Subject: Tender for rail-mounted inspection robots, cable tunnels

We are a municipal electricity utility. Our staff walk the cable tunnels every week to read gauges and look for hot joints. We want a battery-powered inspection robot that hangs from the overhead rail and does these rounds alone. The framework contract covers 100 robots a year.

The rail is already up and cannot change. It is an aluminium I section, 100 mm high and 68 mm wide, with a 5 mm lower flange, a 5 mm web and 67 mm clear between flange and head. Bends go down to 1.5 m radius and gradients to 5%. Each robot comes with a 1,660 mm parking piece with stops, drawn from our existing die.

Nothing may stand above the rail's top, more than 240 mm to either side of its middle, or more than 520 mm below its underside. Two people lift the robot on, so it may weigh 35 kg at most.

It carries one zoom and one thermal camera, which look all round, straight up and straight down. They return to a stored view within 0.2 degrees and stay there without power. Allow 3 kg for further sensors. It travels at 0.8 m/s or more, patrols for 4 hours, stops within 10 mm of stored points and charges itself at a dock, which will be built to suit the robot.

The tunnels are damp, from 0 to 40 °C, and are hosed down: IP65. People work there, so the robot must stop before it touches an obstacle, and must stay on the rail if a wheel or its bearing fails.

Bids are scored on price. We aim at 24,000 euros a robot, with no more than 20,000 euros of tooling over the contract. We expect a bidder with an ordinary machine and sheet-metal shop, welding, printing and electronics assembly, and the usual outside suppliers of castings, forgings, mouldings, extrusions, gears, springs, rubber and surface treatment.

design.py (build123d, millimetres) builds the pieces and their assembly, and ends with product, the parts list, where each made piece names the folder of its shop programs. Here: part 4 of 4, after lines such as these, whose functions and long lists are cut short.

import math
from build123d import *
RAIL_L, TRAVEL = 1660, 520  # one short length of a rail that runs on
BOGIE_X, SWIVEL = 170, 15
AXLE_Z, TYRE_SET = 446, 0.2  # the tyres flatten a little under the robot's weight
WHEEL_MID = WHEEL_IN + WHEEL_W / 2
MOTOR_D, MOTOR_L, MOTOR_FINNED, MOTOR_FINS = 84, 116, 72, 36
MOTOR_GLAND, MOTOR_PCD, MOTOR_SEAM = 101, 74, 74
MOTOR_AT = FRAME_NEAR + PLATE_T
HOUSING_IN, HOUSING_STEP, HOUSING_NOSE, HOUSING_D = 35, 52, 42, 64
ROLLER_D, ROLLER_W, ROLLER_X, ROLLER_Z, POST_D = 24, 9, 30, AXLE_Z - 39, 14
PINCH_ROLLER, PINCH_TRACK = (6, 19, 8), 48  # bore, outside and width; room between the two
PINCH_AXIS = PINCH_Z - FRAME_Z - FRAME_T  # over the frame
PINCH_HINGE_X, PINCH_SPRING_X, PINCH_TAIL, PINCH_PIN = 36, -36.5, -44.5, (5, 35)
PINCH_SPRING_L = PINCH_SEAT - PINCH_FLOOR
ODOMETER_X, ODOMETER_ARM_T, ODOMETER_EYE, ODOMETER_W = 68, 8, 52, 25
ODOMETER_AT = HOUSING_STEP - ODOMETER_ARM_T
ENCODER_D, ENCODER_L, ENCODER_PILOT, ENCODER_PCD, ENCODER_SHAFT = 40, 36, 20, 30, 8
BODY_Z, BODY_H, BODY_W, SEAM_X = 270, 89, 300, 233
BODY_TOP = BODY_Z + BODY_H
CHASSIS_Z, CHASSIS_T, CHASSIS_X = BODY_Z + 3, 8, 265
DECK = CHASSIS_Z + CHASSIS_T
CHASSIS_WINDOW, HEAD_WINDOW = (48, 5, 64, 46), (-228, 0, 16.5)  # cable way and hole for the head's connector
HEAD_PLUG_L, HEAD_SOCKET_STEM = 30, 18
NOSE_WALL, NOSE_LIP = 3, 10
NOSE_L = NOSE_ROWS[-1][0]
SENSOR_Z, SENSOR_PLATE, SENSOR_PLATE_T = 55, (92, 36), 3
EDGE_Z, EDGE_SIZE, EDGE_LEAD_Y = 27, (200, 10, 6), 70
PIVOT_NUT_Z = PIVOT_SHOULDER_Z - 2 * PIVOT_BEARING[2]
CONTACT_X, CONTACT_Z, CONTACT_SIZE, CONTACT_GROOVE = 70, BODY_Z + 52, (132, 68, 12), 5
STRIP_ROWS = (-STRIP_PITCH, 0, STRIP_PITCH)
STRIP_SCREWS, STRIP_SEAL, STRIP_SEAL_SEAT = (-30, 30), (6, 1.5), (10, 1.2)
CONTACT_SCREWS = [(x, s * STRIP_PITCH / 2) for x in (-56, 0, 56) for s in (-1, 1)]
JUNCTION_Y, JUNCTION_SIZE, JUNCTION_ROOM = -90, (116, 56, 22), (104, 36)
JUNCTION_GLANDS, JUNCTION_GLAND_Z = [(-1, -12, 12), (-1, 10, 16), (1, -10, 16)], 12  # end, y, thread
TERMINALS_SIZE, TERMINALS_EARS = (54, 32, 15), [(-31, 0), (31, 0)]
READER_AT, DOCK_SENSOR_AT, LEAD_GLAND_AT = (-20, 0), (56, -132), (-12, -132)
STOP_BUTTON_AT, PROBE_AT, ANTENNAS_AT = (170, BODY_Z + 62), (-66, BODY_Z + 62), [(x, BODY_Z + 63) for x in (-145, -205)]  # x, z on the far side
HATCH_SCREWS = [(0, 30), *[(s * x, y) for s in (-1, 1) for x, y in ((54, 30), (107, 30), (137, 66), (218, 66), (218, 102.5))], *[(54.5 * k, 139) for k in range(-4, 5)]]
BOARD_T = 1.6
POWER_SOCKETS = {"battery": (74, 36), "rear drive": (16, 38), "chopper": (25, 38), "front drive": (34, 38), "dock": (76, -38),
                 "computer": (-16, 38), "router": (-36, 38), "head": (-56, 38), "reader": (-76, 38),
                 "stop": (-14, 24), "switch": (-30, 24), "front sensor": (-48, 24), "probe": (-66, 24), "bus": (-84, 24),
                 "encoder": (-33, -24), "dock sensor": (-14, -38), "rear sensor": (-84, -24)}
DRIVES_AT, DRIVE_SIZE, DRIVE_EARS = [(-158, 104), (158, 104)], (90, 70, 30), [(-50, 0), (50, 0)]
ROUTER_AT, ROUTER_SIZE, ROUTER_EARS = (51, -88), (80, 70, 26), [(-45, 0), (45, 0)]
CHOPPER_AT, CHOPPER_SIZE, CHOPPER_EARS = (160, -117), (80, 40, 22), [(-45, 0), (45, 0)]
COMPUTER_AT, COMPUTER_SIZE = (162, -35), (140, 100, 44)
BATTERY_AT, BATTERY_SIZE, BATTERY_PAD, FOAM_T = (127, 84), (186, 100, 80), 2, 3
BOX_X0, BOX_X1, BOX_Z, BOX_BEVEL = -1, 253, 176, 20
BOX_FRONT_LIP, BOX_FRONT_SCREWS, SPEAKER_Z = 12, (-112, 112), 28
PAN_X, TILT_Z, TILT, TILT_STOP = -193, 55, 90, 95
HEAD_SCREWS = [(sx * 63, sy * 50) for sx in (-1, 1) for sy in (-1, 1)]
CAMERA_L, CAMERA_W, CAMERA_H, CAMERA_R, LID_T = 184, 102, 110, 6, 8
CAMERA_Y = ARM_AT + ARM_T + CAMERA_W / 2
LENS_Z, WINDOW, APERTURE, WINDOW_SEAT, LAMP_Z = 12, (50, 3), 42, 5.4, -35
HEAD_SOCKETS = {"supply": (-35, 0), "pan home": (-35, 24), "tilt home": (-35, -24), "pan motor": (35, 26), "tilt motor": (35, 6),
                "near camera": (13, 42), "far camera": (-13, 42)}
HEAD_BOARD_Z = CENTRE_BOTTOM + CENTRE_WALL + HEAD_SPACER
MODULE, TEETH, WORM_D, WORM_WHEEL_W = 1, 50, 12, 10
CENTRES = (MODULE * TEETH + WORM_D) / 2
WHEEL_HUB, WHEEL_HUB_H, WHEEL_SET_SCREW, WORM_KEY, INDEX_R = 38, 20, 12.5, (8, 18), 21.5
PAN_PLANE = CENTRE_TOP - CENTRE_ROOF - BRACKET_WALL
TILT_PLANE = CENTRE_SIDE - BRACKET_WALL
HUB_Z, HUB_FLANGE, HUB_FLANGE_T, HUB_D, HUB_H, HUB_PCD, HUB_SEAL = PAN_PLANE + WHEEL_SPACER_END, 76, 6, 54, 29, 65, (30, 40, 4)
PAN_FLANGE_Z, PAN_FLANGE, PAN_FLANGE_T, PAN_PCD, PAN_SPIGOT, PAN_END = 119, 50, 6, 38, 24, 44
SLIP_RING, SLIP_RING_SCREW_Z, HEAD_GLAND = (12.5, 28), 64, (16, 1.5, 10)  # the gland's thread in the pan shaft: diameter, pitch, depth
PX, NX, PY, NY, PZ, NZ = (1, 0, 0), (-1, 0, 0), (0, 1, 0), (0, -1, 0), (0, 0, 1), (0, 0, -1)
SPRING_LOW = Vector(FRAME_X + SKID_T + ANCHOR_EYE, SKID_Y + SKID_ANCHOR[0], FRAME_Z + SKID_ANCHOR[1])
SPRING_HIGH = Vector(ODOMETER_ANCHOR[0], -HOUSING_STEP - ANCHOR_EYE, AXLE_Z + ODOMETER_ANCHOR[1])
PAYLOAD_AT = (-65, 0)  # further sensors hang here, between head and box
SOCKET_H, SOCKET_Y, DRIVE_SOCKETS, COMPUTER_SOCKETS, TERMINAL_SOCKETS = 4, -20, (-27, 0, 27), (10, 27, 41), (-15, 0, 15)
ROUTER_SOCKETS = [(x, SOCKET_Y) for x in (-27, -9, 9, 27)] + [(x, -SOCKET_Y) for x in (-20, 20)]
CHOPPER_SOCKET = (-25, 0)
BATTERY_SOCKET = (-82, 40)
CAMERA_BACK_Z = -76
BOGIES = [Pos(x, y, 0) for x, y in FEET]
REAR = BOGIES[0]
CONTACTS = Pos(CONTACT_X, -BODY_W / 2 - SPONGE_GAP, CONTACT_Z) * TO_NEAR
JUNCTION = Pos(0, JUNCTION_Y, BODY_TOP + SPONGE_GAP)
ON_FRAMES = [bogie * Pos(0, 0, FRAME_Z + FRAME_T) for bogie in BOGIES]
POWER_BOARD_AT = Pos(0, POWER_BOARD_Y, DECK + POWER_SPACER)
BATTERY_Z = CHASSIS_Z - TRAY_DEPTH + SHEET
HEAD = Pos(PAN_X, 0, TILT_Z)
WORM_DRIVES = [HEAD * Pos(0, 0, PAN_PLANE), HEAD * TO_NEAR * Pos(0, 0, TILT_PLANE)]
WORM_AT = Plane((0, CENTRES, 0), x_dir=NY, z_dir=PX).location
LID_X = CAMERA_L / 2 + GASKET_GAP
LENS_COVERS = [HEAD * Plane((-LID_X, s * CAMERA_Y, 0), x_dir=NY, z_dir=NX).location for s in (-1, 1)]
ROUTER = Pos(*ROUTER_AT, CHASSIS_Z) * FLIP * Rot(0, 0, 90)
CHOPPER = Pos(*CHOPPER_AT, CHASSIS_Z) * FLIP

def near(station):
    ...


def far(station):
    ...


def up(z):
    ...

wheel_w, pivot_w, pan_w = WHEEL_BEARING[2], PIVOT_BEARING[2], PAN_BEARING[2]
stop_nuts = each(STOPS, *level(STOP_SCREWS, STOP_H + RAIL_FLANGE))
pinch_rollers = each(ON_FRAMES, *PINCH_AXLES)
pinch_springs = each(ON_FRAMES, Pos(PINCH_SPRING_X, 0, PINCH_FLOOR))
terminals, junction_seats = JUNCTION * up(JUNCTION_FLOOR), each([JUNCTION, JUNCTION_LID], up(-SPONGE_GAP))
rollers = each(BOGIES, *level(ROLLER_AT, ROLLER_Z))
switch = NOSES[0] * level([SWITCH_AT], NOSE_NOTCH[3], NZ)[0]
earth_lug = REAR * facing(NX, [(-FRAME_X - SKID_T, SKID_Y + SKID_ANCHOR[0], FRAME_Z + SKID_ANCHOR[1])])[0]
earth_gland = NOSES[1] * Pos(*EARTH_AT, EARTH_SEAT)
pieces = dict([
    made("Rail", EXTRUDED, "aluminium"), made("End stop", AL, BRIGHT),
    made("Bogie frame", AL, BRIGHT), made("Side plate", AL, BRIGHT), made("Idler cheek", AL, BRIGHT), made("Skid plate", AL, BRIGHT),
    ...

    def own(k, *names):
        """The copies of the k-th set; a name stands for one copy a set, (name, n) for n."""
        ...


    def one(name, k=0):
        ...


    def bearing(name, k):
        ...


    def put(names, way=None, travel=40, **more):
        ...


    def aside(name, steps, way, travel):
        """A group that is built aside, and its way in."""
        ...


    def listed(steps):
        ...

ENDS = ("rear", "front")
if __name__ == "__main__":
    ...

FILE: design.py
    # ---- order of assembly

    def bogie_steps(k):
        end, inward = ENDS[k], (PX, NX)[k]
        odometer = [
            *aside("odometer", [put("Odometer arm-1"), put(["Encoder-1", "Encoder shaft-1"], NY), put(own(0, ("Encoder screw", 3)), PY),
                                put("Measuring wheel-1", PY), put("Spring anchor-2", NY)], PY, 70),
            put("Arm circlip-1", PY, 60)]
        drive = [
            put(one("Axle housing", k)), put(bearing("Wheel", 4 * k), NY, 60), put(bearing("Wheel", 4 * k + 1), NY, 60), put(one("Bearing circlip", 2 * k), NY),
            put(one("Drive axle", k), NY, 80), put(one("Side plate", k), NY), put(own(k, "Gearmotor", "Gearmotor shaft"), NY),
            put(own(k, ("Gearbox screw", 4)), PY, 70), put(own(k, ("Motor cover screw", 3)), NY), put(one("Motor gland", k), inward),
            put(one("Wheel key", k), PX), *(odometer if k == 0 else []),
            *aside(f"{end} drive wheel", [put(one("Drive core", k)), put(one("Tyre", 2 * k), in_place="poured")], PY, 40),
            put(one("Wheel washer", k), PY), put(one("Wheel screw", k), PY)]
        idler = [
            put(one("Idler core", k)), put(one("Tyre", 2 * k + 1), in_place="poured"), put(bearing("Wheel", 4 * k + 2), PY), put(bearing("Wheel", 4 * k + 3), PY),
            put(one("Bearing circlip", 2 * k + 1), PY), put(one("Stub axle", k), PY), put(one("Axle circlip", k), NY),
            put(one("Idler cheek", k), PY), put(one("Axle washer", k), PY), put(one("Axle nut", k), PY)]
        pinch = [
            put(one("Pinch block", k)), put(one("Pinch arm", k), PZ), put(one("Pinch pin", k), PY),
            *[step for i, way in enumerate((NY, PY)) for step in (put(own(2 * k + i, "Pinch roller core", "Pinch roller"), way), put(one("Pinch roller screw", 2 * k + i), way))]]
        return [
            put(one("Bogie frame", k)), put(one("Swivel pin", k), NZ), put(one("Pivot", k), PZ, 80), put(own(k, ("Pivot screw", 4)), PZ),
            put(one("Pinch spring", k), PZ), *aside(f"{end} pinch", pinch, PZ, 30), put(own(k, ("Pinch block screw", 2)), PZ), put(one("Pinch bolt", k), PZ, 50),
            put(own(k, ("Roller post", 4)), PZ), *[put(own(4 * k + i, "Roller core", "Guide roller"), PZ) for i in range(4)],
            put(own(k, ("Roller washer", 4)), PZ), put(own(k, ("Roller screw", 4)), PZ, 50),
            put([one("Near catch", k), one("Far catch", k)], NX), put(own(2 * k, ("Skid screw", 2)) + own(k, ("Catch screw", 2)), NX),
            put(one("Skid plate", k), PX), put(own(2 * k + 1, ("Skid screw", 2)), PX),
            put(own(k, ("Plate dowel", 2)), NY), *aside(f"{end} drive", drive, NY, 90), put(own(k, ("Plate screw", 3)), NY),
            *aside(f"{end} idler", idler, PY, 60), put(own(k, ("Cheek screw", 2)), PY),
            *([put("Spring anchor-1", PX, 10), put("Odometer spring-1", NY), put("Earth lug-1", NX), put("Earth screw-1", NX)] if k == 0 else [])]

    def foot_steps(k):
        return [put(one("Foot", k)), put(bearing("Pivot", 2 * k), NZ, 90), put(bearing("Pivot", 2 * k + 1), NZ, 80), put(one("Foot circlip", k), NZ, 60), put(one("Pivot seal", k), PZ)]

    def nose_steps(k):
        out, back = ((PX, NX), (NX, PX))[k]
        front = [put("Main switch-1", path=[[0, 0, 18], [-90, 0, 0]]), put("Switch nut-1", NZ)]
        return [put(("Front nose-1", "Rear nose-1")[k]), put(own(k, ("Insert", 4)), NZ), put(one("Obstacle sensor", k), back, 120), put(one("Sensor plate", k), out),
                put(own(k, ("Sensor screw", 4)), out), put(one("Safety edge", k), out), *(front if k == 0 else [put("Lead gland-2", PZ), put("Lead gland nut-2", NZ, 20)])]

    clinch_nuts = own(0, ("Clinch nut", len(HATCH_SCREWS) + len(CONTACT_SCREWS)))
    # The charging current goes from lug to strip through brass sleeves, and spring washers keep the stack tight.
    contact_steps = [
        put("Contact block-1"), put(own(0, ("Strip sleeve", 6)), NY), put(own(0, ("Strip O-ring", 6)), NY), put(own(0, ("Charging strip", 3)), NY),
        put(own(0, ("Strip washer", 3), ("Strip lug", 3)), PY), put(own(0, ("Spring washer", 6)), PY), put(own(0, ("Strip screw", 6)), PY),
        put(own(0, ("Block limiter", len(CONTACT_SCREWS))), NY)]
    junction_steps = [
        put("Junction box-1"), put(["Junction gland-1", "Encoder gland-1"], NX), put("Junction gland-2", PX), put("Terminal block-1", PZ), put(own(0, ("Terminal screw", 2)), PZ)]
    shell_steps = [
        put("Shell-1"), put(clinch_nuts[:len(HATCH_SCREWS)], NZ, 10), put(clinch_nuts[len(HATCH_SCREWS):], PY, 10),
        put("Hatch gasket-1", PZ), put(own(0, ("Hatch spacer", len(HATCH_SCREWS))), PZ),
        put("Junction gasket-1", PZ), put(own(0, ("Junction spacer", 4)), PZ), *aside("junction box", junction_steps, PZ, 20), put(own(0, ("Junction screw", 4)), NZ),
        put(["Tag reader-1", "Dock sensor-1", "Lead gland-1"], PZ), put("Lead gland nut-1", NZ, 20),
        put(["Sensor nut-1", "Dock sensor nut-1"], NZ, 20), put(["Stop button-1", "Climate probe-1", "Antenna-1", "Antenna-2"], PY, 50),
        put(["Stop button nut-1", "Sensor nut-2", "Antenna nut-1", "Antenna nut-2"], NY, 50)]

    box_steps = [
        put("Box cover-1"), put("Box wall-1", NX), put("Box rim-1", PZ), put("Breather-1", NZ), put("Sensor nut-5", PZ, 20),
        *aside("box front", [put("Box front-1"), put(["Insert-9", "Insert-10"], NZ), put("Loudspeaker-1", NX)], PX, 40),
        put(own(0, ("Box front screw", 2)), NZ), put("Box seal-1", PZ)]

    def worm_steps(k):
        free = (NZ, PY)[k]
        worm = [put(one("Worm shaft", k)), put(one("Worm", k), NX, 60), put(one("Worm pin", k), free)]
        return [put(one("Worm bracket", k)), put(bearing("Worm", 2 * k), path=[[12, 0, 0], [50 * c for c in free]]),
                put(one("Home sensor", k), free), put(one("Home screw", k), free), *aside(f"worm {k + 1}", worm, PX, 80),
                put(one("Worm spacer", k), NX), put(bearing("Worm", 2 * k + 1), NX), put(one("Worm nut", k), NX),
                put(own(k, "Stepper", "Stepper shaft"), PX), put(own(k, ("Stepper screw", 3)), NX, 60), put(one("Worm set screw", k), free),
                *([put("Slip ring fork-1", NZ), put(own(0, ("Fork screw", 2)), NZ)] if k == 0 else [])]

    def mesh_steps(k):
        """The bracket is swung until the worm just runs free all round, and locked."""
        out = (PZ, NY)[k]
        return [put(own(k, ("Clamp washer", 3)), out), put(one("Bracket screw", k), out), put(own(k, ("Clamp screw", 2)), out)]

    def camera_steps(k):
        lens = [put(one("Lens cover", k)), put(("Lamp-1", "Microphone-1")[k], NX), put(one("Sensor nut", k + 2), PX),
                put(one("Window O-ring", 2 * k), PX), put(("Glass window-1", "Germanium window-1")[k], PX), put(one("Window O-ring", 2 * k + 1), PX),
                put(one("Camera sled", k), PX), put(own(k, ("Sled screw", 4)), PX, 90), put(("Zoom camera-1", "Thermal camera-1")[k], PX, 90),
                put(own(k, ("Camera screw", 4)), NZ, 20)]
        return [put(one("Camera tube", k)), put(one("Vent plug", k), (NY, PY)[k]),
                put(one("Lid gasket", k + 1), NX), *aside(f"lens {k + 1}", lens, NX, 100), put(own(2 * k, ("Lid screw", 4)), NX)]

    def arm_steps(k):
        """The camera's lead hangs out of the shaft, and is plugged in through the tube's open end."""
        out, back = ((NY, PY), (PY, NY))[k]
        return [put(one("Arm washer", k), out), put(one("Arm key", k), PZ, 20),
                *aside(f"arm {k + 1}", [put(one("Tilt arm", k)), put(one("Tilt pin", k), back), put(one("Arm O-ring", k), out)], out, 40),
                put(one("Arm nut", k), out), *aside(f"camera {k + 1}", camera_steps(k), out, 30), put(own(k, ("Arm screw", 4)), back, 20),
                put(one("Lid gasket", 3 * k), PX), put(one("End cover", k), PX), put(own(2 * k + 1, ("Lid screw", 4)), PX)]

    # The slip ring's bare leads go up through the shaft, and get their sleeve and plug afterwards; the gland keeps any pull off the ring.
    pan_shaft_steps = [put("Pan shaft-1"), put(["Slip ring-1", "Slip ring rotor-1"], NZ), put("Slip ring screw-1", NY), put("Head gland-1", PZ)]
    tilt_shaft_steps = [
        put("Tilt shaft-1"), put("Worm wheel key-2", PZ), put("Worm wheel-2", NY, 80), put("Wheel set screw-2", NZ), put("Wheel spacer-2", NY, 60),
        put(bearing("Tilt", 0), NY, 50), put(bearing("Tilt", 1), PY, 50)]
    tilt_steps = [
        put("Drive cover-1"), put(own(0, ("Cover dowel", 2)), PY), put("Cover O-ring-1", PY), put("Tilt seal-1", NY), *aside("tilt shaft", tilt_shaft_steps, PY, 60),
        *aside("tilt drive", worm_steps(1), PZ, 80), *mesh_steps(1)]
    side_cover_steps = [put("Side cover-1"), put(own(1, ("Cover dowel", 2)), NY), put("Cover O-ring-2", NY), put("Wave washer-1", NY), put("Tilt seal-2", PY)]
    under_pan_shaft = [[0, 0, -58], [0, 100, 0]]
    arms = arm_steps(0) + arm_steps(1)
    head_steps = [
        put("Centre housing-1"),
        *aside("pan hub", [put("Pan hub-1"), put(bearing("Pan", 0), NZ), put(bearing("Pan", 1), NZ), put("Pan seal-1", PZ)], PZ, 20), put(own(0, ("Hub screw", 4)), PZ),
        *aside("pan shaft", pan_shaft_steps, PZ, 90), put("Wheel spacer-1", path=under_pan_shaft), put("Worm wheel key-1", PY, 60),
        put("Worm wheel-1", path=under_pan_shaft), put("Pan nut-1", path=under_pan_shaft), put("Wheel set screw-1", NY, 60),
        *aside("pan drive", worm_steps(0), PY, 70), *mesh_steps(0),
        *aside("head board", [put("Head board-1"), put(own(0, ("Head board spacer", 4)), NZ), put(own(0, ("Head board screw", 4)), PZ)], PY, 110),
        put(own(0, ("Floor washer", 4)), NZ), put(own(0, ("Floor screw", 4)), NZ),
        *aside("tilt", tilt_steps, NY, 160), put(own(0, ("Cover screw", 4)), NY),
        # Both camera leads lie in the tilt shaft by now; all leads are plugged to the head board before the side cover shuts it in.
        *aside("side cover", side_cover_steps, PY, 60), put(own(1, ("Cover screw", 4)), PY),
        *aside("head base", [put("Head base-1"), put(own(0, ("Base dowel", 2)), PZ), put("Base O-ring-1", PZ)], PZ, 70), put(own(0, ("Base screw", 4)), PZ), *arms]

    bogies = [bogie_steps(k) for k in (0, 1)]
    robot_steps = [
        put("Chassis-1"), *aside("rear foot", foot_steps(0), PZ, 20), *aside("front foot", foot_steps(1), PZ, 20), put(own(0, ("Foot screw", 12)), NZ),
        put("Head connector-1", NZ), put("Sensor nut-6", PZ), put("Head spacer-1", NZ), put(own(0, ("Spacer screw", 4)), PZ), put(own(0, ("Servo drive", 2)), PZ), put(own(0, ("Unit screw", 4)), PZ),
        put(own(0, ("Board spacer", 6)), PZ), put("Power board-1", PZ), put(own(0, ("Board screw", 6)), PZ),
        *aside("shell", shell_steps, PZ, 110), put(own(0, ("Foot cap", 2)), PZ), put(own(0, ("Cap screw", 8)), PZ),
        put("Contact gasket-1", NY), *aside("contacts", contact_steps, NY, 30), put(own(0, ("Block screw", len(CONTACT_SCREWS))), NY),
        *aside("rear bogie", bogies[0], PZ, 60), *aside("front bogie", bogies[1], PZ, 60), put(own(0, ("Pivot nut", 2)), NZ, 150),
        *aside("front nose", nose_steps(0), PX, 60), *aside("rear nose", nose_steps(1), NX, 60), put(own(0, ("Nose screw", 8)), NZ),
        put("Computer-1", NZ), put(own(0, ("Computer screw", 4)), NZ), put(["Router-1", "Brake chopper-1"], NZ), put(own(1, ("Unit screw", 4)), NZ),
        put("Battery pad-1", NZ), *aside("battery", [put("Battery tray-1"), put(own(0, ("Battery liner", 4)), PZ, 90), put("Battery-1", PZ, 90)], NZ, 60), put(own(0, ("Tray screw", 4)), NZ),
        # The head stands 200 below its seat while a hand plugs it in, and its lead coils into the spacer as it rises.
        *aside("head", head_steps, NZ, 200),
        *[put(one("Head screw", k), path=[[0, 0, -18], [0, 3 * y, 0]]) for k, (_, y) in enumerate(HEAD_SCREWS)],
        # All leads are plugged in and tried before box, junction lid and hatch shut them in.
        *aside("box", box_steps, NZ, 110), put(own(0, ("Box screw", 3)), NY), put(own(1, ("Box screw", 3)), PY),
        put("Junction gasket-2", PZ), put(own(1, ("Junction spacer", 4)), PZ), put("Junction lid-1", PZ), put(own(0, ("Junction lid screw", 4)), PZ),
        put("Hatch-1", path=[[0, 0, 2], [0, 140, 0]]), put(own(0, ("Hatch screw", len(HATCH_SCREWS))), PZ, 12)]
    order = [put("Rail-1"), *aside("robot", robot_steps, PX, RAIL_L / 2 + 400), put(own(0, ("End stop", 2)), NZ), put(own(0, ("Stop screw", 8)), NZ, 60),
             *[put(one("Stop nut", k), path=[[0, 0, 12], [0, 4 * nut.position.Y, 0]]) for k, nut in enumerate(stop_nuts)], put("Buffer-1", PX, 25), put("Buffer-2", NX, 25)]

    # ---- bodies and joints

    moving = {}

    for k, end in enumerate(ENDS):
        moving[f"{end} wheel"] = [*own(k, "Drive axle", "Wheel key", "Drive core", "Wheel washer", "Wheel screw", "Gearmotor shaft"), one("Tyre", 2 * k),
                                  *own(2 * k, ("Wheel bearing inner ring", 2))]
        moving[f"{end} idler"] = [one("Idler core", k), *own(2 * k + 1, "Tyre", "Bearing circlip", ("Wheel bearing outer ring", 2))]
        moving[f"{end} pinch arm"] = own(k, "Pinch arm", ("Pinch roller core", 2), ("Pinch roller screw", 2))
    moving |= {f"pinch roller {k + 1}": [one("Pinch roller", k)] for k in range(4)}
    moving |= {f"roller {k + 1}": [one("Guide roller", k)] for k in range(8)}
    moving["odometer arm"] = ["Odometer arm-1", "Encoder-1", "Spring anchor-2", *own(0, ("Encoder screw", 3))]
    moving["measuring wheel"] = ["Measuring wheel-1", "Encoder shaft-1"]
    for k, axis in enumerate(("pan", "tilt")):
        moving[f"{axis} worm"] = own(k, "Worm", "Worm shaft", "Worm pin", "Worm spacer", "Worm nut", "Worm set screw", "Stepper shaft", ("Worm bearing inner ring", 2))
    WHEEL_SET = ("Worm wheel", "Worm wheel key", "Wheel set screw", "Wheel spacer")
    moving["cameras"] = [*listed(arms), "Tilt shaft-1", *own(1, *WHEEL_SET), *own(0, ("Tilt bearing inner ring", 2))]
    head_fixed = ["Head base-1", "Base O-ring-1", "Pan shaft-1", "Head gland-1", "Slip ring-1", "Slip ring screw-1", "Pan nut-1",
                  *own(0, *WHEEL_SET, ("Base dowel", 2), ("Base screw", 4), ("Pan bearing inner ring", 2))]

    def rest(names):
        return [name for name in names if not any(name in body for body in moving.values())]

    moving["centre housing"] = [name for name in rest(listed(head_steps)) if name not in head_fixed]
    for k, end in enumerate(ENDS):
        moving[f"{end} bogie"] = rest(listed(bogies[k])) + own(k, "Pivot nut", ("Pivot bearing inner ring", 2))
    moving["body"] = rest(listed(robot_steps))
    bodies = {"rail": rest(listed(order)), **moving}

    def hinge(name, on, place, axis, moves=None, **more):
        return {"name": name, "type": "hinge", "on": on, "moves": moves or name, "at": list(place.position), "axis": list(axis), **more}

    joints = [
        {"name": "travel", "type": "slide", "on": "rail", "moves": "rear bogie", "at": [-BOGIE_X, 0, AXLE_Z], "axis": list(PX), "range": [-TRAVEL, TRAVEL]},
        hinge("rear swivel", "rear bogie", BOGIES[0] * up(PIVOT_NUT_Z + pivot_w), PZ, "body", range=[-SWIVEL, SWIVEL]),
        hinge("front swivel", "body", BOGIES[1] * up(PIVOT_NUT_Z + pivot_w), PZ, "front bogie", range=[-SWIVEL, SWIVEL]),
        hinge("pan", "body", HEAD * up(HUB_Z + pan_w), PZ, "centre housing", range=[-180, 180]),
        hinge("tilt", "centre housing", HEAD, PY, "cameras", range=[-TILT, TILT]),
        *[hinge(f"{axis} worm", "centre housing", drive * WORM_AT, PX) for axis, drive in zip(("pan", "tilt"), WORM_DRIVES)],
        *[hinge(f"{end} {kind}", f"{end} bogie", bogie * side(WHEEL_MID), PY) for end, bogie in zip(ENDS, BOGIES) for kind, side in (("wheel", near), ("idler", far))],
        *[hinge(f"roller {k + 1}", f"{ENDS[k // 4]} bogie", place * up(ROLLER_W / 2), PZ) for k, place in enumerate(rollers)],
        *[hinge(f"{end} pinch arm", f"{end} bogie", frame * Pos(PINCH_HINGE_X, 0, PINCH_AXIS), PY, range=[-2.1, 1.5]) for end, frame in zip(ENDS, ON_FRAMES)],
        *[hinge(f"pinch roller {k + 1}", f"{ENDS[k // 2]} pinch arm", place * up(PINCH_ROLLER[2] / 2), PY) for k, place in enumerate(pinch_rollers)],
        hinge("odometer arm", "rear bogie", REAR * near(ODOMETER_AT + ODOMETER_ARM_T / 2), PY, range=[-2, 1]),
        hinge("measuring wheel", "odometer arm", REAR * near(WHEEL_MID) * Pos(ODOMETER_X, 0), PY)]

    def rolls_on_rail(joint, wheel):
        return {"follows": joint, "drive": "travel", "between": [wheel, "Rail-1"], "friction": True}

    couples = [
        *[rolls_on_rail(f"{end} {kind}", one("Tyre", 2 * k + i)) for k, end in enumerate(ENDS) for i, kind in enumerate(("wheel", "idler"))],
        rolls_on_rail("measuring wheel", "Measuring wheel-1"),
        *[{"follows": f"{axis} worm", "drive": axis, "ratio": -TEETH, "between": own(k, "Worm", "Worm wheel")} for k, axis in enumerate(("pan", "tilt"))]]

    # Travel: 0.318 N m x 10 x 0.9. Head: 0.16 N m at speed x 50 x 0.42; the worms lock themselves.
    drives = [
        *[{"joint": f"{end} wheel", "by": own(k, "Gearmotor", "Gearmotor shaft"), "rated": 2.8, "peak": 5.7, "speed": 1800, "brake": True} for k, end in enumerate(ENDS)],
        *[{"joint": axis, "by": own(k, "Stepper", "Stepper shaft"), "rated": 3.3, "peak": 4.6, "speed": speed} for k, (axis, speed) in enumerate((("pan", 60), ("tilt", 40)))]]

    def joined(how, *pairs):
        return [[a, b, how] for a, b in pairs]

    joins = [
        # The rubber of lip seals is oversize as sold; they are drawn at the size of their bores
        *joined("press", ("Pan seal-1", "Pan hub-1"), ("Tilt seal-1", "Drive cover-1"), ("Tilt seal-2", "Side cover-1"),
                ("Wave washer-1", "Side cover-1"), *[(nut, "Shell-1") for nut in clinch_nuts]),
        # These foam pieces and the safety edges are self-adhesive.
        *joined("glue", ("Safety edge-1", "Front nose-1"), ("Safety edge-2", "Rear nose-1"), ("Loudspeaker-1", "Box front-1"), ("Battery pad-1", "Chassis-1"),
                ("Box seal-1", "Box rim-1"), ("Hatch gasket-1", "Shell-1"), ("Contact gasket-1", "Shell-1"),
                *[(liner, "Battery tray-1") for liner in own(0, ("Battery liner", 4))],
                *[(one("Insert", k), ("Front nose-1", "Rear nose-1", "Box front-1")[k // 4]) for k in range(10)]),
        *joined("glue", *[(piece, "Chassis-1") for piece in ("Shell-1", "Front nose-1", "Rear nose-1", "Head spacer-1")],
                *[(piece, "Shell-1") for piece in ("Front nose-1", "Rear nose-1", "Foot-1", "Foot-2")],
                *[(arm, "Tilt shaft-1") for arm in own(0, ("Tilt arm", 2))],
                ("Obstacle sensor-1", "Front nose-1"), ("Obstacle sensor-2", "Rear nose-1"), ("Box front-1", "Box cover-1"), ("Box front-1", "Box rim-1"),
                ("Pan shaft-1", "Head base-1"), ("Pan hub-1", "Centre housing-1")),
        *joined("weld", ("Box wall-1", "Box cover-1"), ("Box rim-1", "Box cover-1"), ("Box rim-1", "Box wall-1")),  # TIG
        *joined("clamp", ("Measuring wheel-1", "Encoder shaft-1"))]
    for k in (0, 1):
        joins += joined("overmould", (one("Tyre", 2 * k), one("Drive core", k)), (one("Tyre", 2 * k + 1), one("Idler core", k)))
        joins += joined("press", own(k, "Swivel pin", "Bogie frame"), own(k, "Pivot seal", "Foot"), own(k, "Tilt pin", "Tilt arm"),
                        own(k, "Pinch pin", "Pinch block"), own(k, "Worm pin", "Worm shaft"), (one("Base dowel", k), "Head base-1"),
                        *[(dowel, ("Drive cover-1", "Side cover-1")[k]) for dowel in own(k, ("Cover dowel", 2))],
                        *[(dowel, one("Bogie frame", k)) for dowel in own(k, ("Plate dowel", 2))],
                        *[(ring, one("Drive axle", k)) for ring in own(2 * k, ("Wheel bearing inner ring", 2))],
                        *[(ring, one("Idler core", k)) for ring in own(2 * k + 1, ("Wheel bearing outer ring", 2))],
                        (one("Pan bearing outer ring", k), "Pan hub-1"), (one("Tilt bearing inner ring", k), "Tilt shaft-1"))

    # ---- cables

    def way(body, d, *corners):
        """A run through the corners, which are rounded to a little over three diameters."""
        points = [Vector(p) for p in corners]
        heads = [(b - a).normalized() for a, b in zip(points, points[1:])]
        stations = [(points[0], heads[0])]
        for p, u, v in zip(points[1:], heads, heads[1:]):
            back = 3.2 * d * math.tan(math.radians(u.get_angle(v)) / 2)
            stations += [(p - u * back, u), (p + v * back, v)]
        stations.append((points[-1], heads[-1]))
        kept = [s for s, after in zip(stations, stations[1:]) if (after[0] - s[0]).length > 0.5] + stations[-1:]
        return [[body, [round(c, 2) for c in p], [round(c, 3) for c in u]] for p, u in kept]

    def loop(body, *stations):
        return [[body, list(p), list(u)] for p, u in stations]

    def cable(d, *runs, finish="black rubber"):
        return {"d": d, "finish": finish, "through": [station for run in runs for station in run]}

    def down_to(spot, z):
        """Two corners: above a socket at height z, and the socket."""
        x, y, _ = spot
        return (x, y, z), tuple(spot)

    def up_from(spot, z):
        return down_to(spot, z)[::-1]

    def socket(name, dx=0):
        return (POWER_BOARD_AT * Pos(*POWER_SOCKETS[name], BOARD_T + 8) * Pos(dx, 0)).position

    def drive_socket(k, i):
        return Vector(DRIVES_AT[k][0] + DRIVE_SOCKETS[i], DRIVES_AT[k][1] + SOCKET_Y, DECK + DRIVE_SIZE[2] + SOCKET_H)

    def from_router(i, z, x, y, top):
        """From a socket of the router, down to height z, across to (x, y) and up to the top."""
        return (*up_from((ROUTER * Pos(*ROUTER_SOCKETS[i], ROUTER_SIZE[2] + SOCKET_H)).position, z), (x, y, z), (x, y, top))

    def computer_socket(i):
        return Vector(COMPUTER_AT[0] - COMPUTER_SIZE[0] / 2 - SOCKET_H, COMPUTER_AT[1] + COMPUTER_SOCKETS[i], CHASSIS_Z - COMPUTER_SIZE[2] / 2)

    def in_head(*points):
        return [(HEAD * Pos(*p)).position for p in points]

    def head_socket(name):
        return (*HEAD_SOCKETS[name], HEAD_BOARD_Z + BOARD_T + 6)

    def terminal_socket(i):
        return (terminals * Pos(TERMINAL_SOCKETS[i], 0, -SOCKET_H)).position

    def motor_cable(k):
        s, y = (-1, 1)[k], JUNCTION_Y + JUNCTION_GLANDS[k + 1][1]
        gland_x, gland_y = s * (BOGIE_X - MOTOR_D / 2), -MOTOR_AT - MOTOR_GLAND
        return cable(7.5, loop(f"{ENDS[k]} bogie", ((gland_x + s * 7, gland_y, AXLE_Z), (-s, 0, 0)), ((gland_x - s * 26, gland_y, AXLE_Z), (-s, 0, 0))),
                     loop("body", ((s * 72, gland_y + 6, BODY_TOP + 57), (0, 0.3, -1)), ((s * 98, -160, BODY_TOP + 30), (s * 0.7, 0.7, -0.2)), ((s * 114, y - 30, BODY_TOP + 18), (0, 1, -0.25))),
                     way("body", 7.5, (s * 85, y, gland_z), (s * TERMINALS_SIZE[0] / 2, y, gland_z)))

    def motor_lead(k):
        s = (-1, 1)[k]
        return cable(6.5, way("body", 6.5, *up_from(terminal_socket(2 * k), DECK + 45), (s * 70, -30, DECK + 45), (s * 115, 56, DECK + 56), *down_to(drive_socket(k, 2), DECK + 56)))

    def head_cable(start, by, z, side):
        """Passes the rear foot at y = by, and goes down to the head's connector."""
        x, y = HEAD_WINDOW[0], 3.7 * side
        return cable(3.5, way("body", 3.5, *start, (-120, by, z), (x, by, z), *down_to((x, y, CHASSIS_Z + HEAD_SOCKET_STEM), z)))

    def home_lead(k):
        """From a home sensor, between the wheel's hub and the bracket's leg."""
        return [(WORM_DRIVES[k] * Pos(x, y, 10)).position for x, y in ((-6, INDEX_R + 0.5), (-11, INDEX_R + 0.5), (-20, 15), (-44, 15))]

    def camera_cable(k):
        s, x, y = (-1, 1)[k], (2.3, -2.3)[k], (20, 8)[k]
        plug = head_socket(("near camera", "far camera")[k])
        inside = in_head((-LID_X - CAMERA_BACK_Z + SOCKET_H, s * CAMERA_Y, 0), (x, s * CAMERA_Y, 0), (x, y, 0), (x, y, -15))
        turn = in_head((-s * 15, y + 4, -27), (-s * 29, y + 12, -12), (-s * 24, 32, 8), (plug[0] - s * 6, 43, 0), plug)
        return cable(4, way("cameras", 4, *inside), loop("centre housing", *zip(turn, ((-s, 0.3, 0), (0, 0.3, 1), (s * 0.3, 0.8, 0.4), (s * 0.3, 0.1, -1), NZ))))

    gland_z, sensor_x, sensor_z = JUNCTION.position.Z + JUNCTION_GLAND_Z, SEAM_X + NOSE_L - NOSE_WALL - 22 - SOCKET_H, BODY_Z + SENSOR_Z
    encoder_x, encoder_y = ODOMETER_X - BOGIE_X, JUNCTION_Y + JUNCTION_GLANDS[0][1]
    battery_socket = Vector(BATTERY_AT[0] + BATTERY_SOCKET[0], BATTERY_AT[1] - BATTERY_SIZE[1] / 2 - SOCKET_H, BATTERY_Z + BATTERY_SOCKET[1])
    switch_end = (switch * up(-NOSE_WALL - 12)).position
    earth_way = tuple(earth_gland.position)[:2]
    PALE_CABLE = "#c4c4c0 rubber"

    # Supply rails
    #   Battery, seven cells in series, 28.7 V when full and 22.4 V when the robot turns itself off, so that the 24 V brakes always release;
    #     30 A fuse, 2 x 4 mm2 to the power board. The charging strips reach it through the dock relay, 10 A fuse.
    #   Logic feed, 3 A fuse: from battery or strips, each by a diode, so a robot with a flat battery wakes on its dock and closes the dock relay.
    #   Stop chain, behind the main switch: the stop button, and a relay that holds itself and comes back only on a reset pulse; the controller can
    #     drop it too. It feeds the precharge, the coils of the drive relay and the head relay and, through the button's second contact and the bus
    #     cable, both drives' safe torque off. The controller reads chain and rail, and so finds a welded relay.
    #   Obstacles: each sensor's contact (field and safety edge) feeds, by the bus cable, both drives' limit input for its own direction. They brake
    #     and refuse that way alone, so the robot can look and back off; if the odometer still counts toward the obstacle, the controller drops the chain.
    #     The field of 0.5 m is what stops it from 1 m/s, in 0.25 m, or 0.4 m on a wet rail; the thin edges serve at creeping speed only.
    #   Precharge: 15 ohm behind a 0.3 A PTC and a transistor that turns itself off after about 0.2 s. A shorted rail puts 10 J into the resistor.
    #   Drive rail, 24 V, 11 A rated and 22 A peak, through the drive relay: 2 x 2.5 mm2 to each servo drive. Each drive feeds motor, brake and
    #     motor encoder by one hybrid cable by way of the junction box, and the brake closes without power. What a full or cold battery refuses of a
    #     stop's 17 J goes by 2 x 1 mm2 to the brake chopper, which holds the rail at 31 V and gives its heat to the chassis.
    #   Head, by connector and slip ring to the head board: the two stepper drivers have 24 V, 1.5 A, from a converter of their own that bears 60 V,
    #     on the battery behind a 2 A fuse and the head relay. Cameras, lamp (12 V), controller and home sensors (5 V) hang on the main switch,
    #     1 A fuse, and stay on in a stop.
    #   12 V, 3 A, from the power board's converter, enabled by the main switch or the dock: computer, router, obstacle sensors,
    #     tag reader, dock sensor, climate probe and odometer encoder, each on a socket of its own with its signal lines.
    #   5 V, 0.1 A: the power board's controller. The loudspeaker hangs on the computer, the microphone on the thermal camera.
    #   One CAN bus links computer, power board, servo drives, head board and sensors. Computer and cameras each have a port of the router.
    #     Both boards have TVS arrays at their CAN sockets.
    cables = [
        cable(6, way("body", 6, battery_socket, (battery_socket.X, 4, battery_socket.Z), (battery_socket.X, 4, DECK + 40), *down_to(socket("battery"), DECK + 40))),
        *[cable(5, way("body", 5, *up_from(socket(f"{end} drive"), DECK + 64), *down_to(drive_socket(k, 0), DECK + 64))) for k, end in enumerate(ENDS)],
        cable(4, way("body", 4, *up_from((CHOPPER * Pos(*CHOPPER_SOCKET, CHOPPER_SIZE[2] + SOCKET_H)).position, BOX_Z + 21), (60, 18, BOX_Z + 21), (60, 18, DECK + 32),
                     *down_to(socket("chopper"), DECK + 32))),
        cable(3.5, way("body", 3.5, *up_from(socket("bus"), DECK + 46), *down_to(drive_socket(0, 1), DECK + 46))),
        cable(3.5, way("body", 3.5, *up_from(drive_socket(0, 1) + (6, 0, 0), DECK + 47), (-130, 72, DECK + 45), (130, 72, DECK + 45), *down_to(drive_socket(1, 1), DECK + 47))),
        motor_cable(0), motor_cable(1), motor_lead(0), motor_lead(1),
        cable(5, loop("odometer arm", ((encoder_x, -HOUSING_STEP - ENCODER_L - 4, AXLE_Z + 5), NY)),
              loop("body", ((-112, -150, BODY_TOP + 70), (-0.2, -0.85, -0.5)), ((-122, -178, BODY_TOP + 40), NZ), ((-124, -148, BODY_TOP + 16), (0, 1, -0.2))),
              way("body", 5, (-96, encoder_y, gland_z), (-TERMINALS_SIZE[0] / 2, encoder_y, gland_z)), finish=PALE_CABLE),
        cable(4, way("body", 4, *up_from(terminal_socket(1), DECK + 25), (-33, -40, DECK + 25), (-33, 20, DECK + 34), *down_to(socket("encoder"), DECK + 34))),
        cable(4, way("body", 4, (DOCK_SENSOR_AT[0] - 13, LEAD_GLAND_AT[1], BODY_TOP + 12), (30, LEAD_GLAND_AT[1], BODY_TOP + 12), (14, LEAD_GLAND_AT[1], BODY_TOP + 29),
                     (*LEAD_GLAND_AT, BODY_TOP + 29), (*LEAD_GLAND_AT, DECK + 31), *down_to(socket("dock sensor"), DECK + 31)), finish=PALE_CABLE),
        # The earth lead has a free loop of 85 from lug to gland, which are 57 apart at full swivel.
        cable(4, loop("rear bogie", ((earth_lug * Pos(4, 0, 3)).position, PY)), loop("body", ((earth_way[0] + 14, -47, BODY_TOP + 40), (-1, 0, -0.2))),
              way("body", 4, (earth_way[0], -61, BODY_TOP + 35), (*earth_way, BODY_TOP + 27), (*earth_way, DECK + 48), (PAN_X - 52, -38, DECK + 28), (PAN_X - 52, -38, DECK + 6))),
        *[cable(3, way("body", 3, (CONTACT_X + STRIP_SCREWS[1], CONTACTS.position.Y + 5.3, CONTACT_Z + z), (CONTACT_X + STRIP_SCREWS[1], -125, CONTACT_Z + z),
                       (CONTACT_X + STRIP_SCREWS[1] + dx, -80, DECK + 34), *down_to(socket("dock", dx), DECK + 34)), finish=colour)
          for z, dx, colour in zip(STRIP_ROWS, (5, 0, -5), ("green rubber", "black rubber", "red rubber"))],
        cable(4, way("body", 4, (*READER_AT, BODY_TOP - 14), (*READER_AT, DECK + 38), (-76, 70, DECK + 38), *down_to(socket("reader"), DECK + 38))),
        cable(4, way("body", 4, (STOP_BUTTON_AT[0], BODY_W / 2 - 42, STOP_BUTTON_AT[1]), (STOP_BUTTON_AT[0], 54, STOP_BUTTON_AT[1]), (90, 54, DECK + 49), *down_to(socket("stop"), DECK + 49))),
        cable(3, way("body", 3, *up_from(switch_end, DECK + 52), (240, -70, DECK + 63), (110, -56, DECK + 63), *down_to(socket("switch"), DECK + 63))),
        cable(4, way("body", 4, (sensor_x, -25, sensor_z), (270, -25, sensor_z), (215, -60, DECK + 58), (110, -50, DECK + 58), *down_to(socket("front sensor"), DECK + 58))),
        cable(4, way("body", 4, (-sensor_x, -25, sensor_z), (-270, -25, sensor_z), (-210, -70, sensor_z), (-110, -70, DECK + 34), *down_to(socket("rear sensor"), DECK + 34))),
        cable(4, way("body", 4, (PROBE_AT[0], BODY_W / 2 - 14, PROBE_AT[1]), *down_to(socket("probe"), PROBE_AT[1]))),
        *[cable(3, way("body", 3, (s * (SEAM_X + NOSE_L), s * EDGE_LEAD_Y, BODY_Z + EDGE_Z), (s * 286, s * EDGE_LEAD_Y, BODY_Z + EDGE_Z), (s * 286, 25, sensor_z), (s * sensor_x, 25, sensor_z)))
          for s in (-1, 1)],
        cable(4, way("body", 4, *up_from(socket("computer"), DECK + 33), (66, computer_socket(1).Y, DECK + 33), (66, *tuple(computer_socket(1))[1:]), computer_socket(1))),
        cable(4, way("body", 4, *from_router(0, CHASSIS_Z - 50, 72, computer_socket(0).Y, computer_socket(0).Z), computer_socket(0)), finish="blue rubber"),
        cable(3, way("body", 3, computer_socket(2), (76, *tuple(computer_socket(2))[1:]), (76, computer_socket(2).Y, BOX_Z + SPEAKER_Z), (200, 0, BOX_Z + SPEAKER_Z), (BOX_X1 - 24, 0, BOX_Z + SPEAKER_Z))),
        cable(4, way("body", 4, *from_router(1, CHASSIS_Z - 56, 36, 18, DECK + 37), *down_to(socket("router"), DECK + 37))),
        *[cable(3, way("body", 3, *from_router(4 + k, CHASSIS_Z - 42 - 5 * k, 23, 4 + 8 * k, DECK + 47 - 4 * k), (-110, 46, DECK + 47 - 4 * k), (x, 56 - 6 * k, z - 5 * k), (x, 100, z), (x, BODY_W / 2 - 9, z)))
          for k, (x, z) in enumerate(ANTENNAS_AT)],
        head_cable(up_from(socket("head"), DECK + 60), 56, DECK + 60, 1),
        *[head_cable(from_router(2 + k, CHASSIS_Z - 62 - 6 * k, 44 + 8 * k, -11, DECK + 56 + 4 * k), -56, DECK + 56 + 4 * k, k - 1) for k in (0, 1)],
        # The head's lead lies in the spacer as a service loop, 280 from plug to gland.
        cable(7.5, way("body", 7.5, *up_from((*HEAD_WINDOW[:2], CHASSIS_Z - HEAD_PLUG_L), CHASSIS_Z - 54),
                       *[(PAN_X + x, y, CHASSIS_Z - drop) for x, y, drop in ((-9, 38, 54), (48, 38, 43), (48, -37, 23), (-6, -38, 11), (0, 0, 35))],
                       (PAN_X, 0, TILT_Z + PAN_END + SLIP_RING[1]))),
        cable(4, way("centre housing", 4, *in_head((0, 0, PAN_END - 10), (0, 0, 20), *down_to(head_socket("supply"), 20)))),
        cable(3, way("centre housing", 3, *in_head((47, CENTRES, PAN_PLANE - 25), (47, CENTRES, 10), *down_to(head_socket("pan motor"), -10)))),
        cable(3, way("centre housing", 3, *in_head((47, 25 - TILT_PLANE, CENTRES), (47, 6, CENTRES), (47, 6, 5), *down_to(head_socket("tilt motor"), -12)))),
        cable(2, way("centre housing", 2, *home_lead(0), *in_head((-44, 15, 0), *down_to(head_socket("pan home"), -15)))),
        cable(2, way("centre housing", 2, *home_lead(1), *in_head((-44, -TILT_PLANE - 10, 0), *down_to(head_socket("tilt home"), -18)))),
        camera_cable(0), camera_cable(1),
        *[cable(3, way("cameras", 3, *in_head((22 - LID_X, s * CAMERA_Y, LAMP_Z), (-40, s * (CAMERA_Y + 16), LAMP_Z), (14, s * (CAMERA_Y + 16), LAMP_Z), (14, s * (CAMERA_Y + 16), -7),
                                              (-LID_X - CAMERA_BACK_Z + SOCKET_H, s * (CAMERA_Y + 16), -7)))) for s in (-1, 1)],
    ]

    product = {
        "name": "Rail-hung inspection robot",
        "yearly": 100,
        "pieces": pieces,
        "bodies": bodies,
        "joins": joins,
        "joints": joints,
        "couples": couples,
        "loops": [{"between": ["rail", "front bogie"], "type": "slot", "along": list(PX), "at": [BOGIE_X, 0, ROLLER_Z + ROLLER_W / 2], "axis": list(PZ)}],
        "followers": [{"joint": "odometer arm", "between": ["Measuring wheel-1", "Rail-1"], "toward": 1},
                      *[{"joint": f"{end} pinch arm", "between": [one("Pinch roller", 2 * k), "Rail-1"], "toward": 1} for k, end in enumerate(ENDS)]],
        "stops": [{"joint": "travel", "at": -TRAVEL, "between": ["Bogie frame-1", "Buffer-1"]}, {"joint": "travel", "at": TRAVEL, "between": ["Bogie frame-2", "Buffer-2"]},
                  *[{"joint": f"{end} swivel", "at": s * SWIVEL, "between": own(k, "Swivel pin", "Foot cap")} for k, end in enumerate(ENDS) for s in (-1, 1)]],
        "springs": [{"copy": "Odometer spring-1", "from": ["rear bogie", list((REAR * Pos(SPRING_LOW)).position)], "to": ["odometer arm", list((REAR * Pos(SPRING_HIGH)).position)]},
                    *[{"copy": one("Pinch spring", k), "from": [f"{end} bogie", list(seat.position)], "to": [f"{end} pinch arm", list((seat * up(PINCH_SPRING_L)).position)]}
                      for k, (end, seat) in enumerate(zip(ENDS, pinch_springs))]],
        "drives": drives,
        "tools": [{"on": "Zoom camera-1", "at": list((LENS_COVERS[0] * Pos(0, LENS_Z, LID_T)).position), "payload_kg": 1},
                  {"on": "Chassis-1", "at": [*PAYLOAD_AT, CHASSIS_Z], "payload_kg": 3}],
        "cables": cables,
        "order": order,
        "stands": False,
        "mounted": ["Rail-1"],
        "show": [{"move": {"travel": 420}, "seconds": 1.3}, {"move": {"pan": 100, "tilt": 25}, "seconds": 1.2}, {"move": {"tilt": -70}, "seconds": 1},
                 {"move": {"travel": -420, "pan": -90, "tilt": -20}, "seconds": 2.2}, {"move": {"travel": 0, "pan": 0, "tilt": 0}, "seconds": 1.3}],
        # The mass is a rough sum of the drawn parts: 34 kg for the robot, and 7 kg for the length of rail with its stops.
        # The watts are those of all drives at their rating; the hours are those of a patrol, at about 100 W.
        "spec": {"grams": 41000, "volts": 25.9, "watts": 300, "ip": 65, "run_hours": 4},
    }
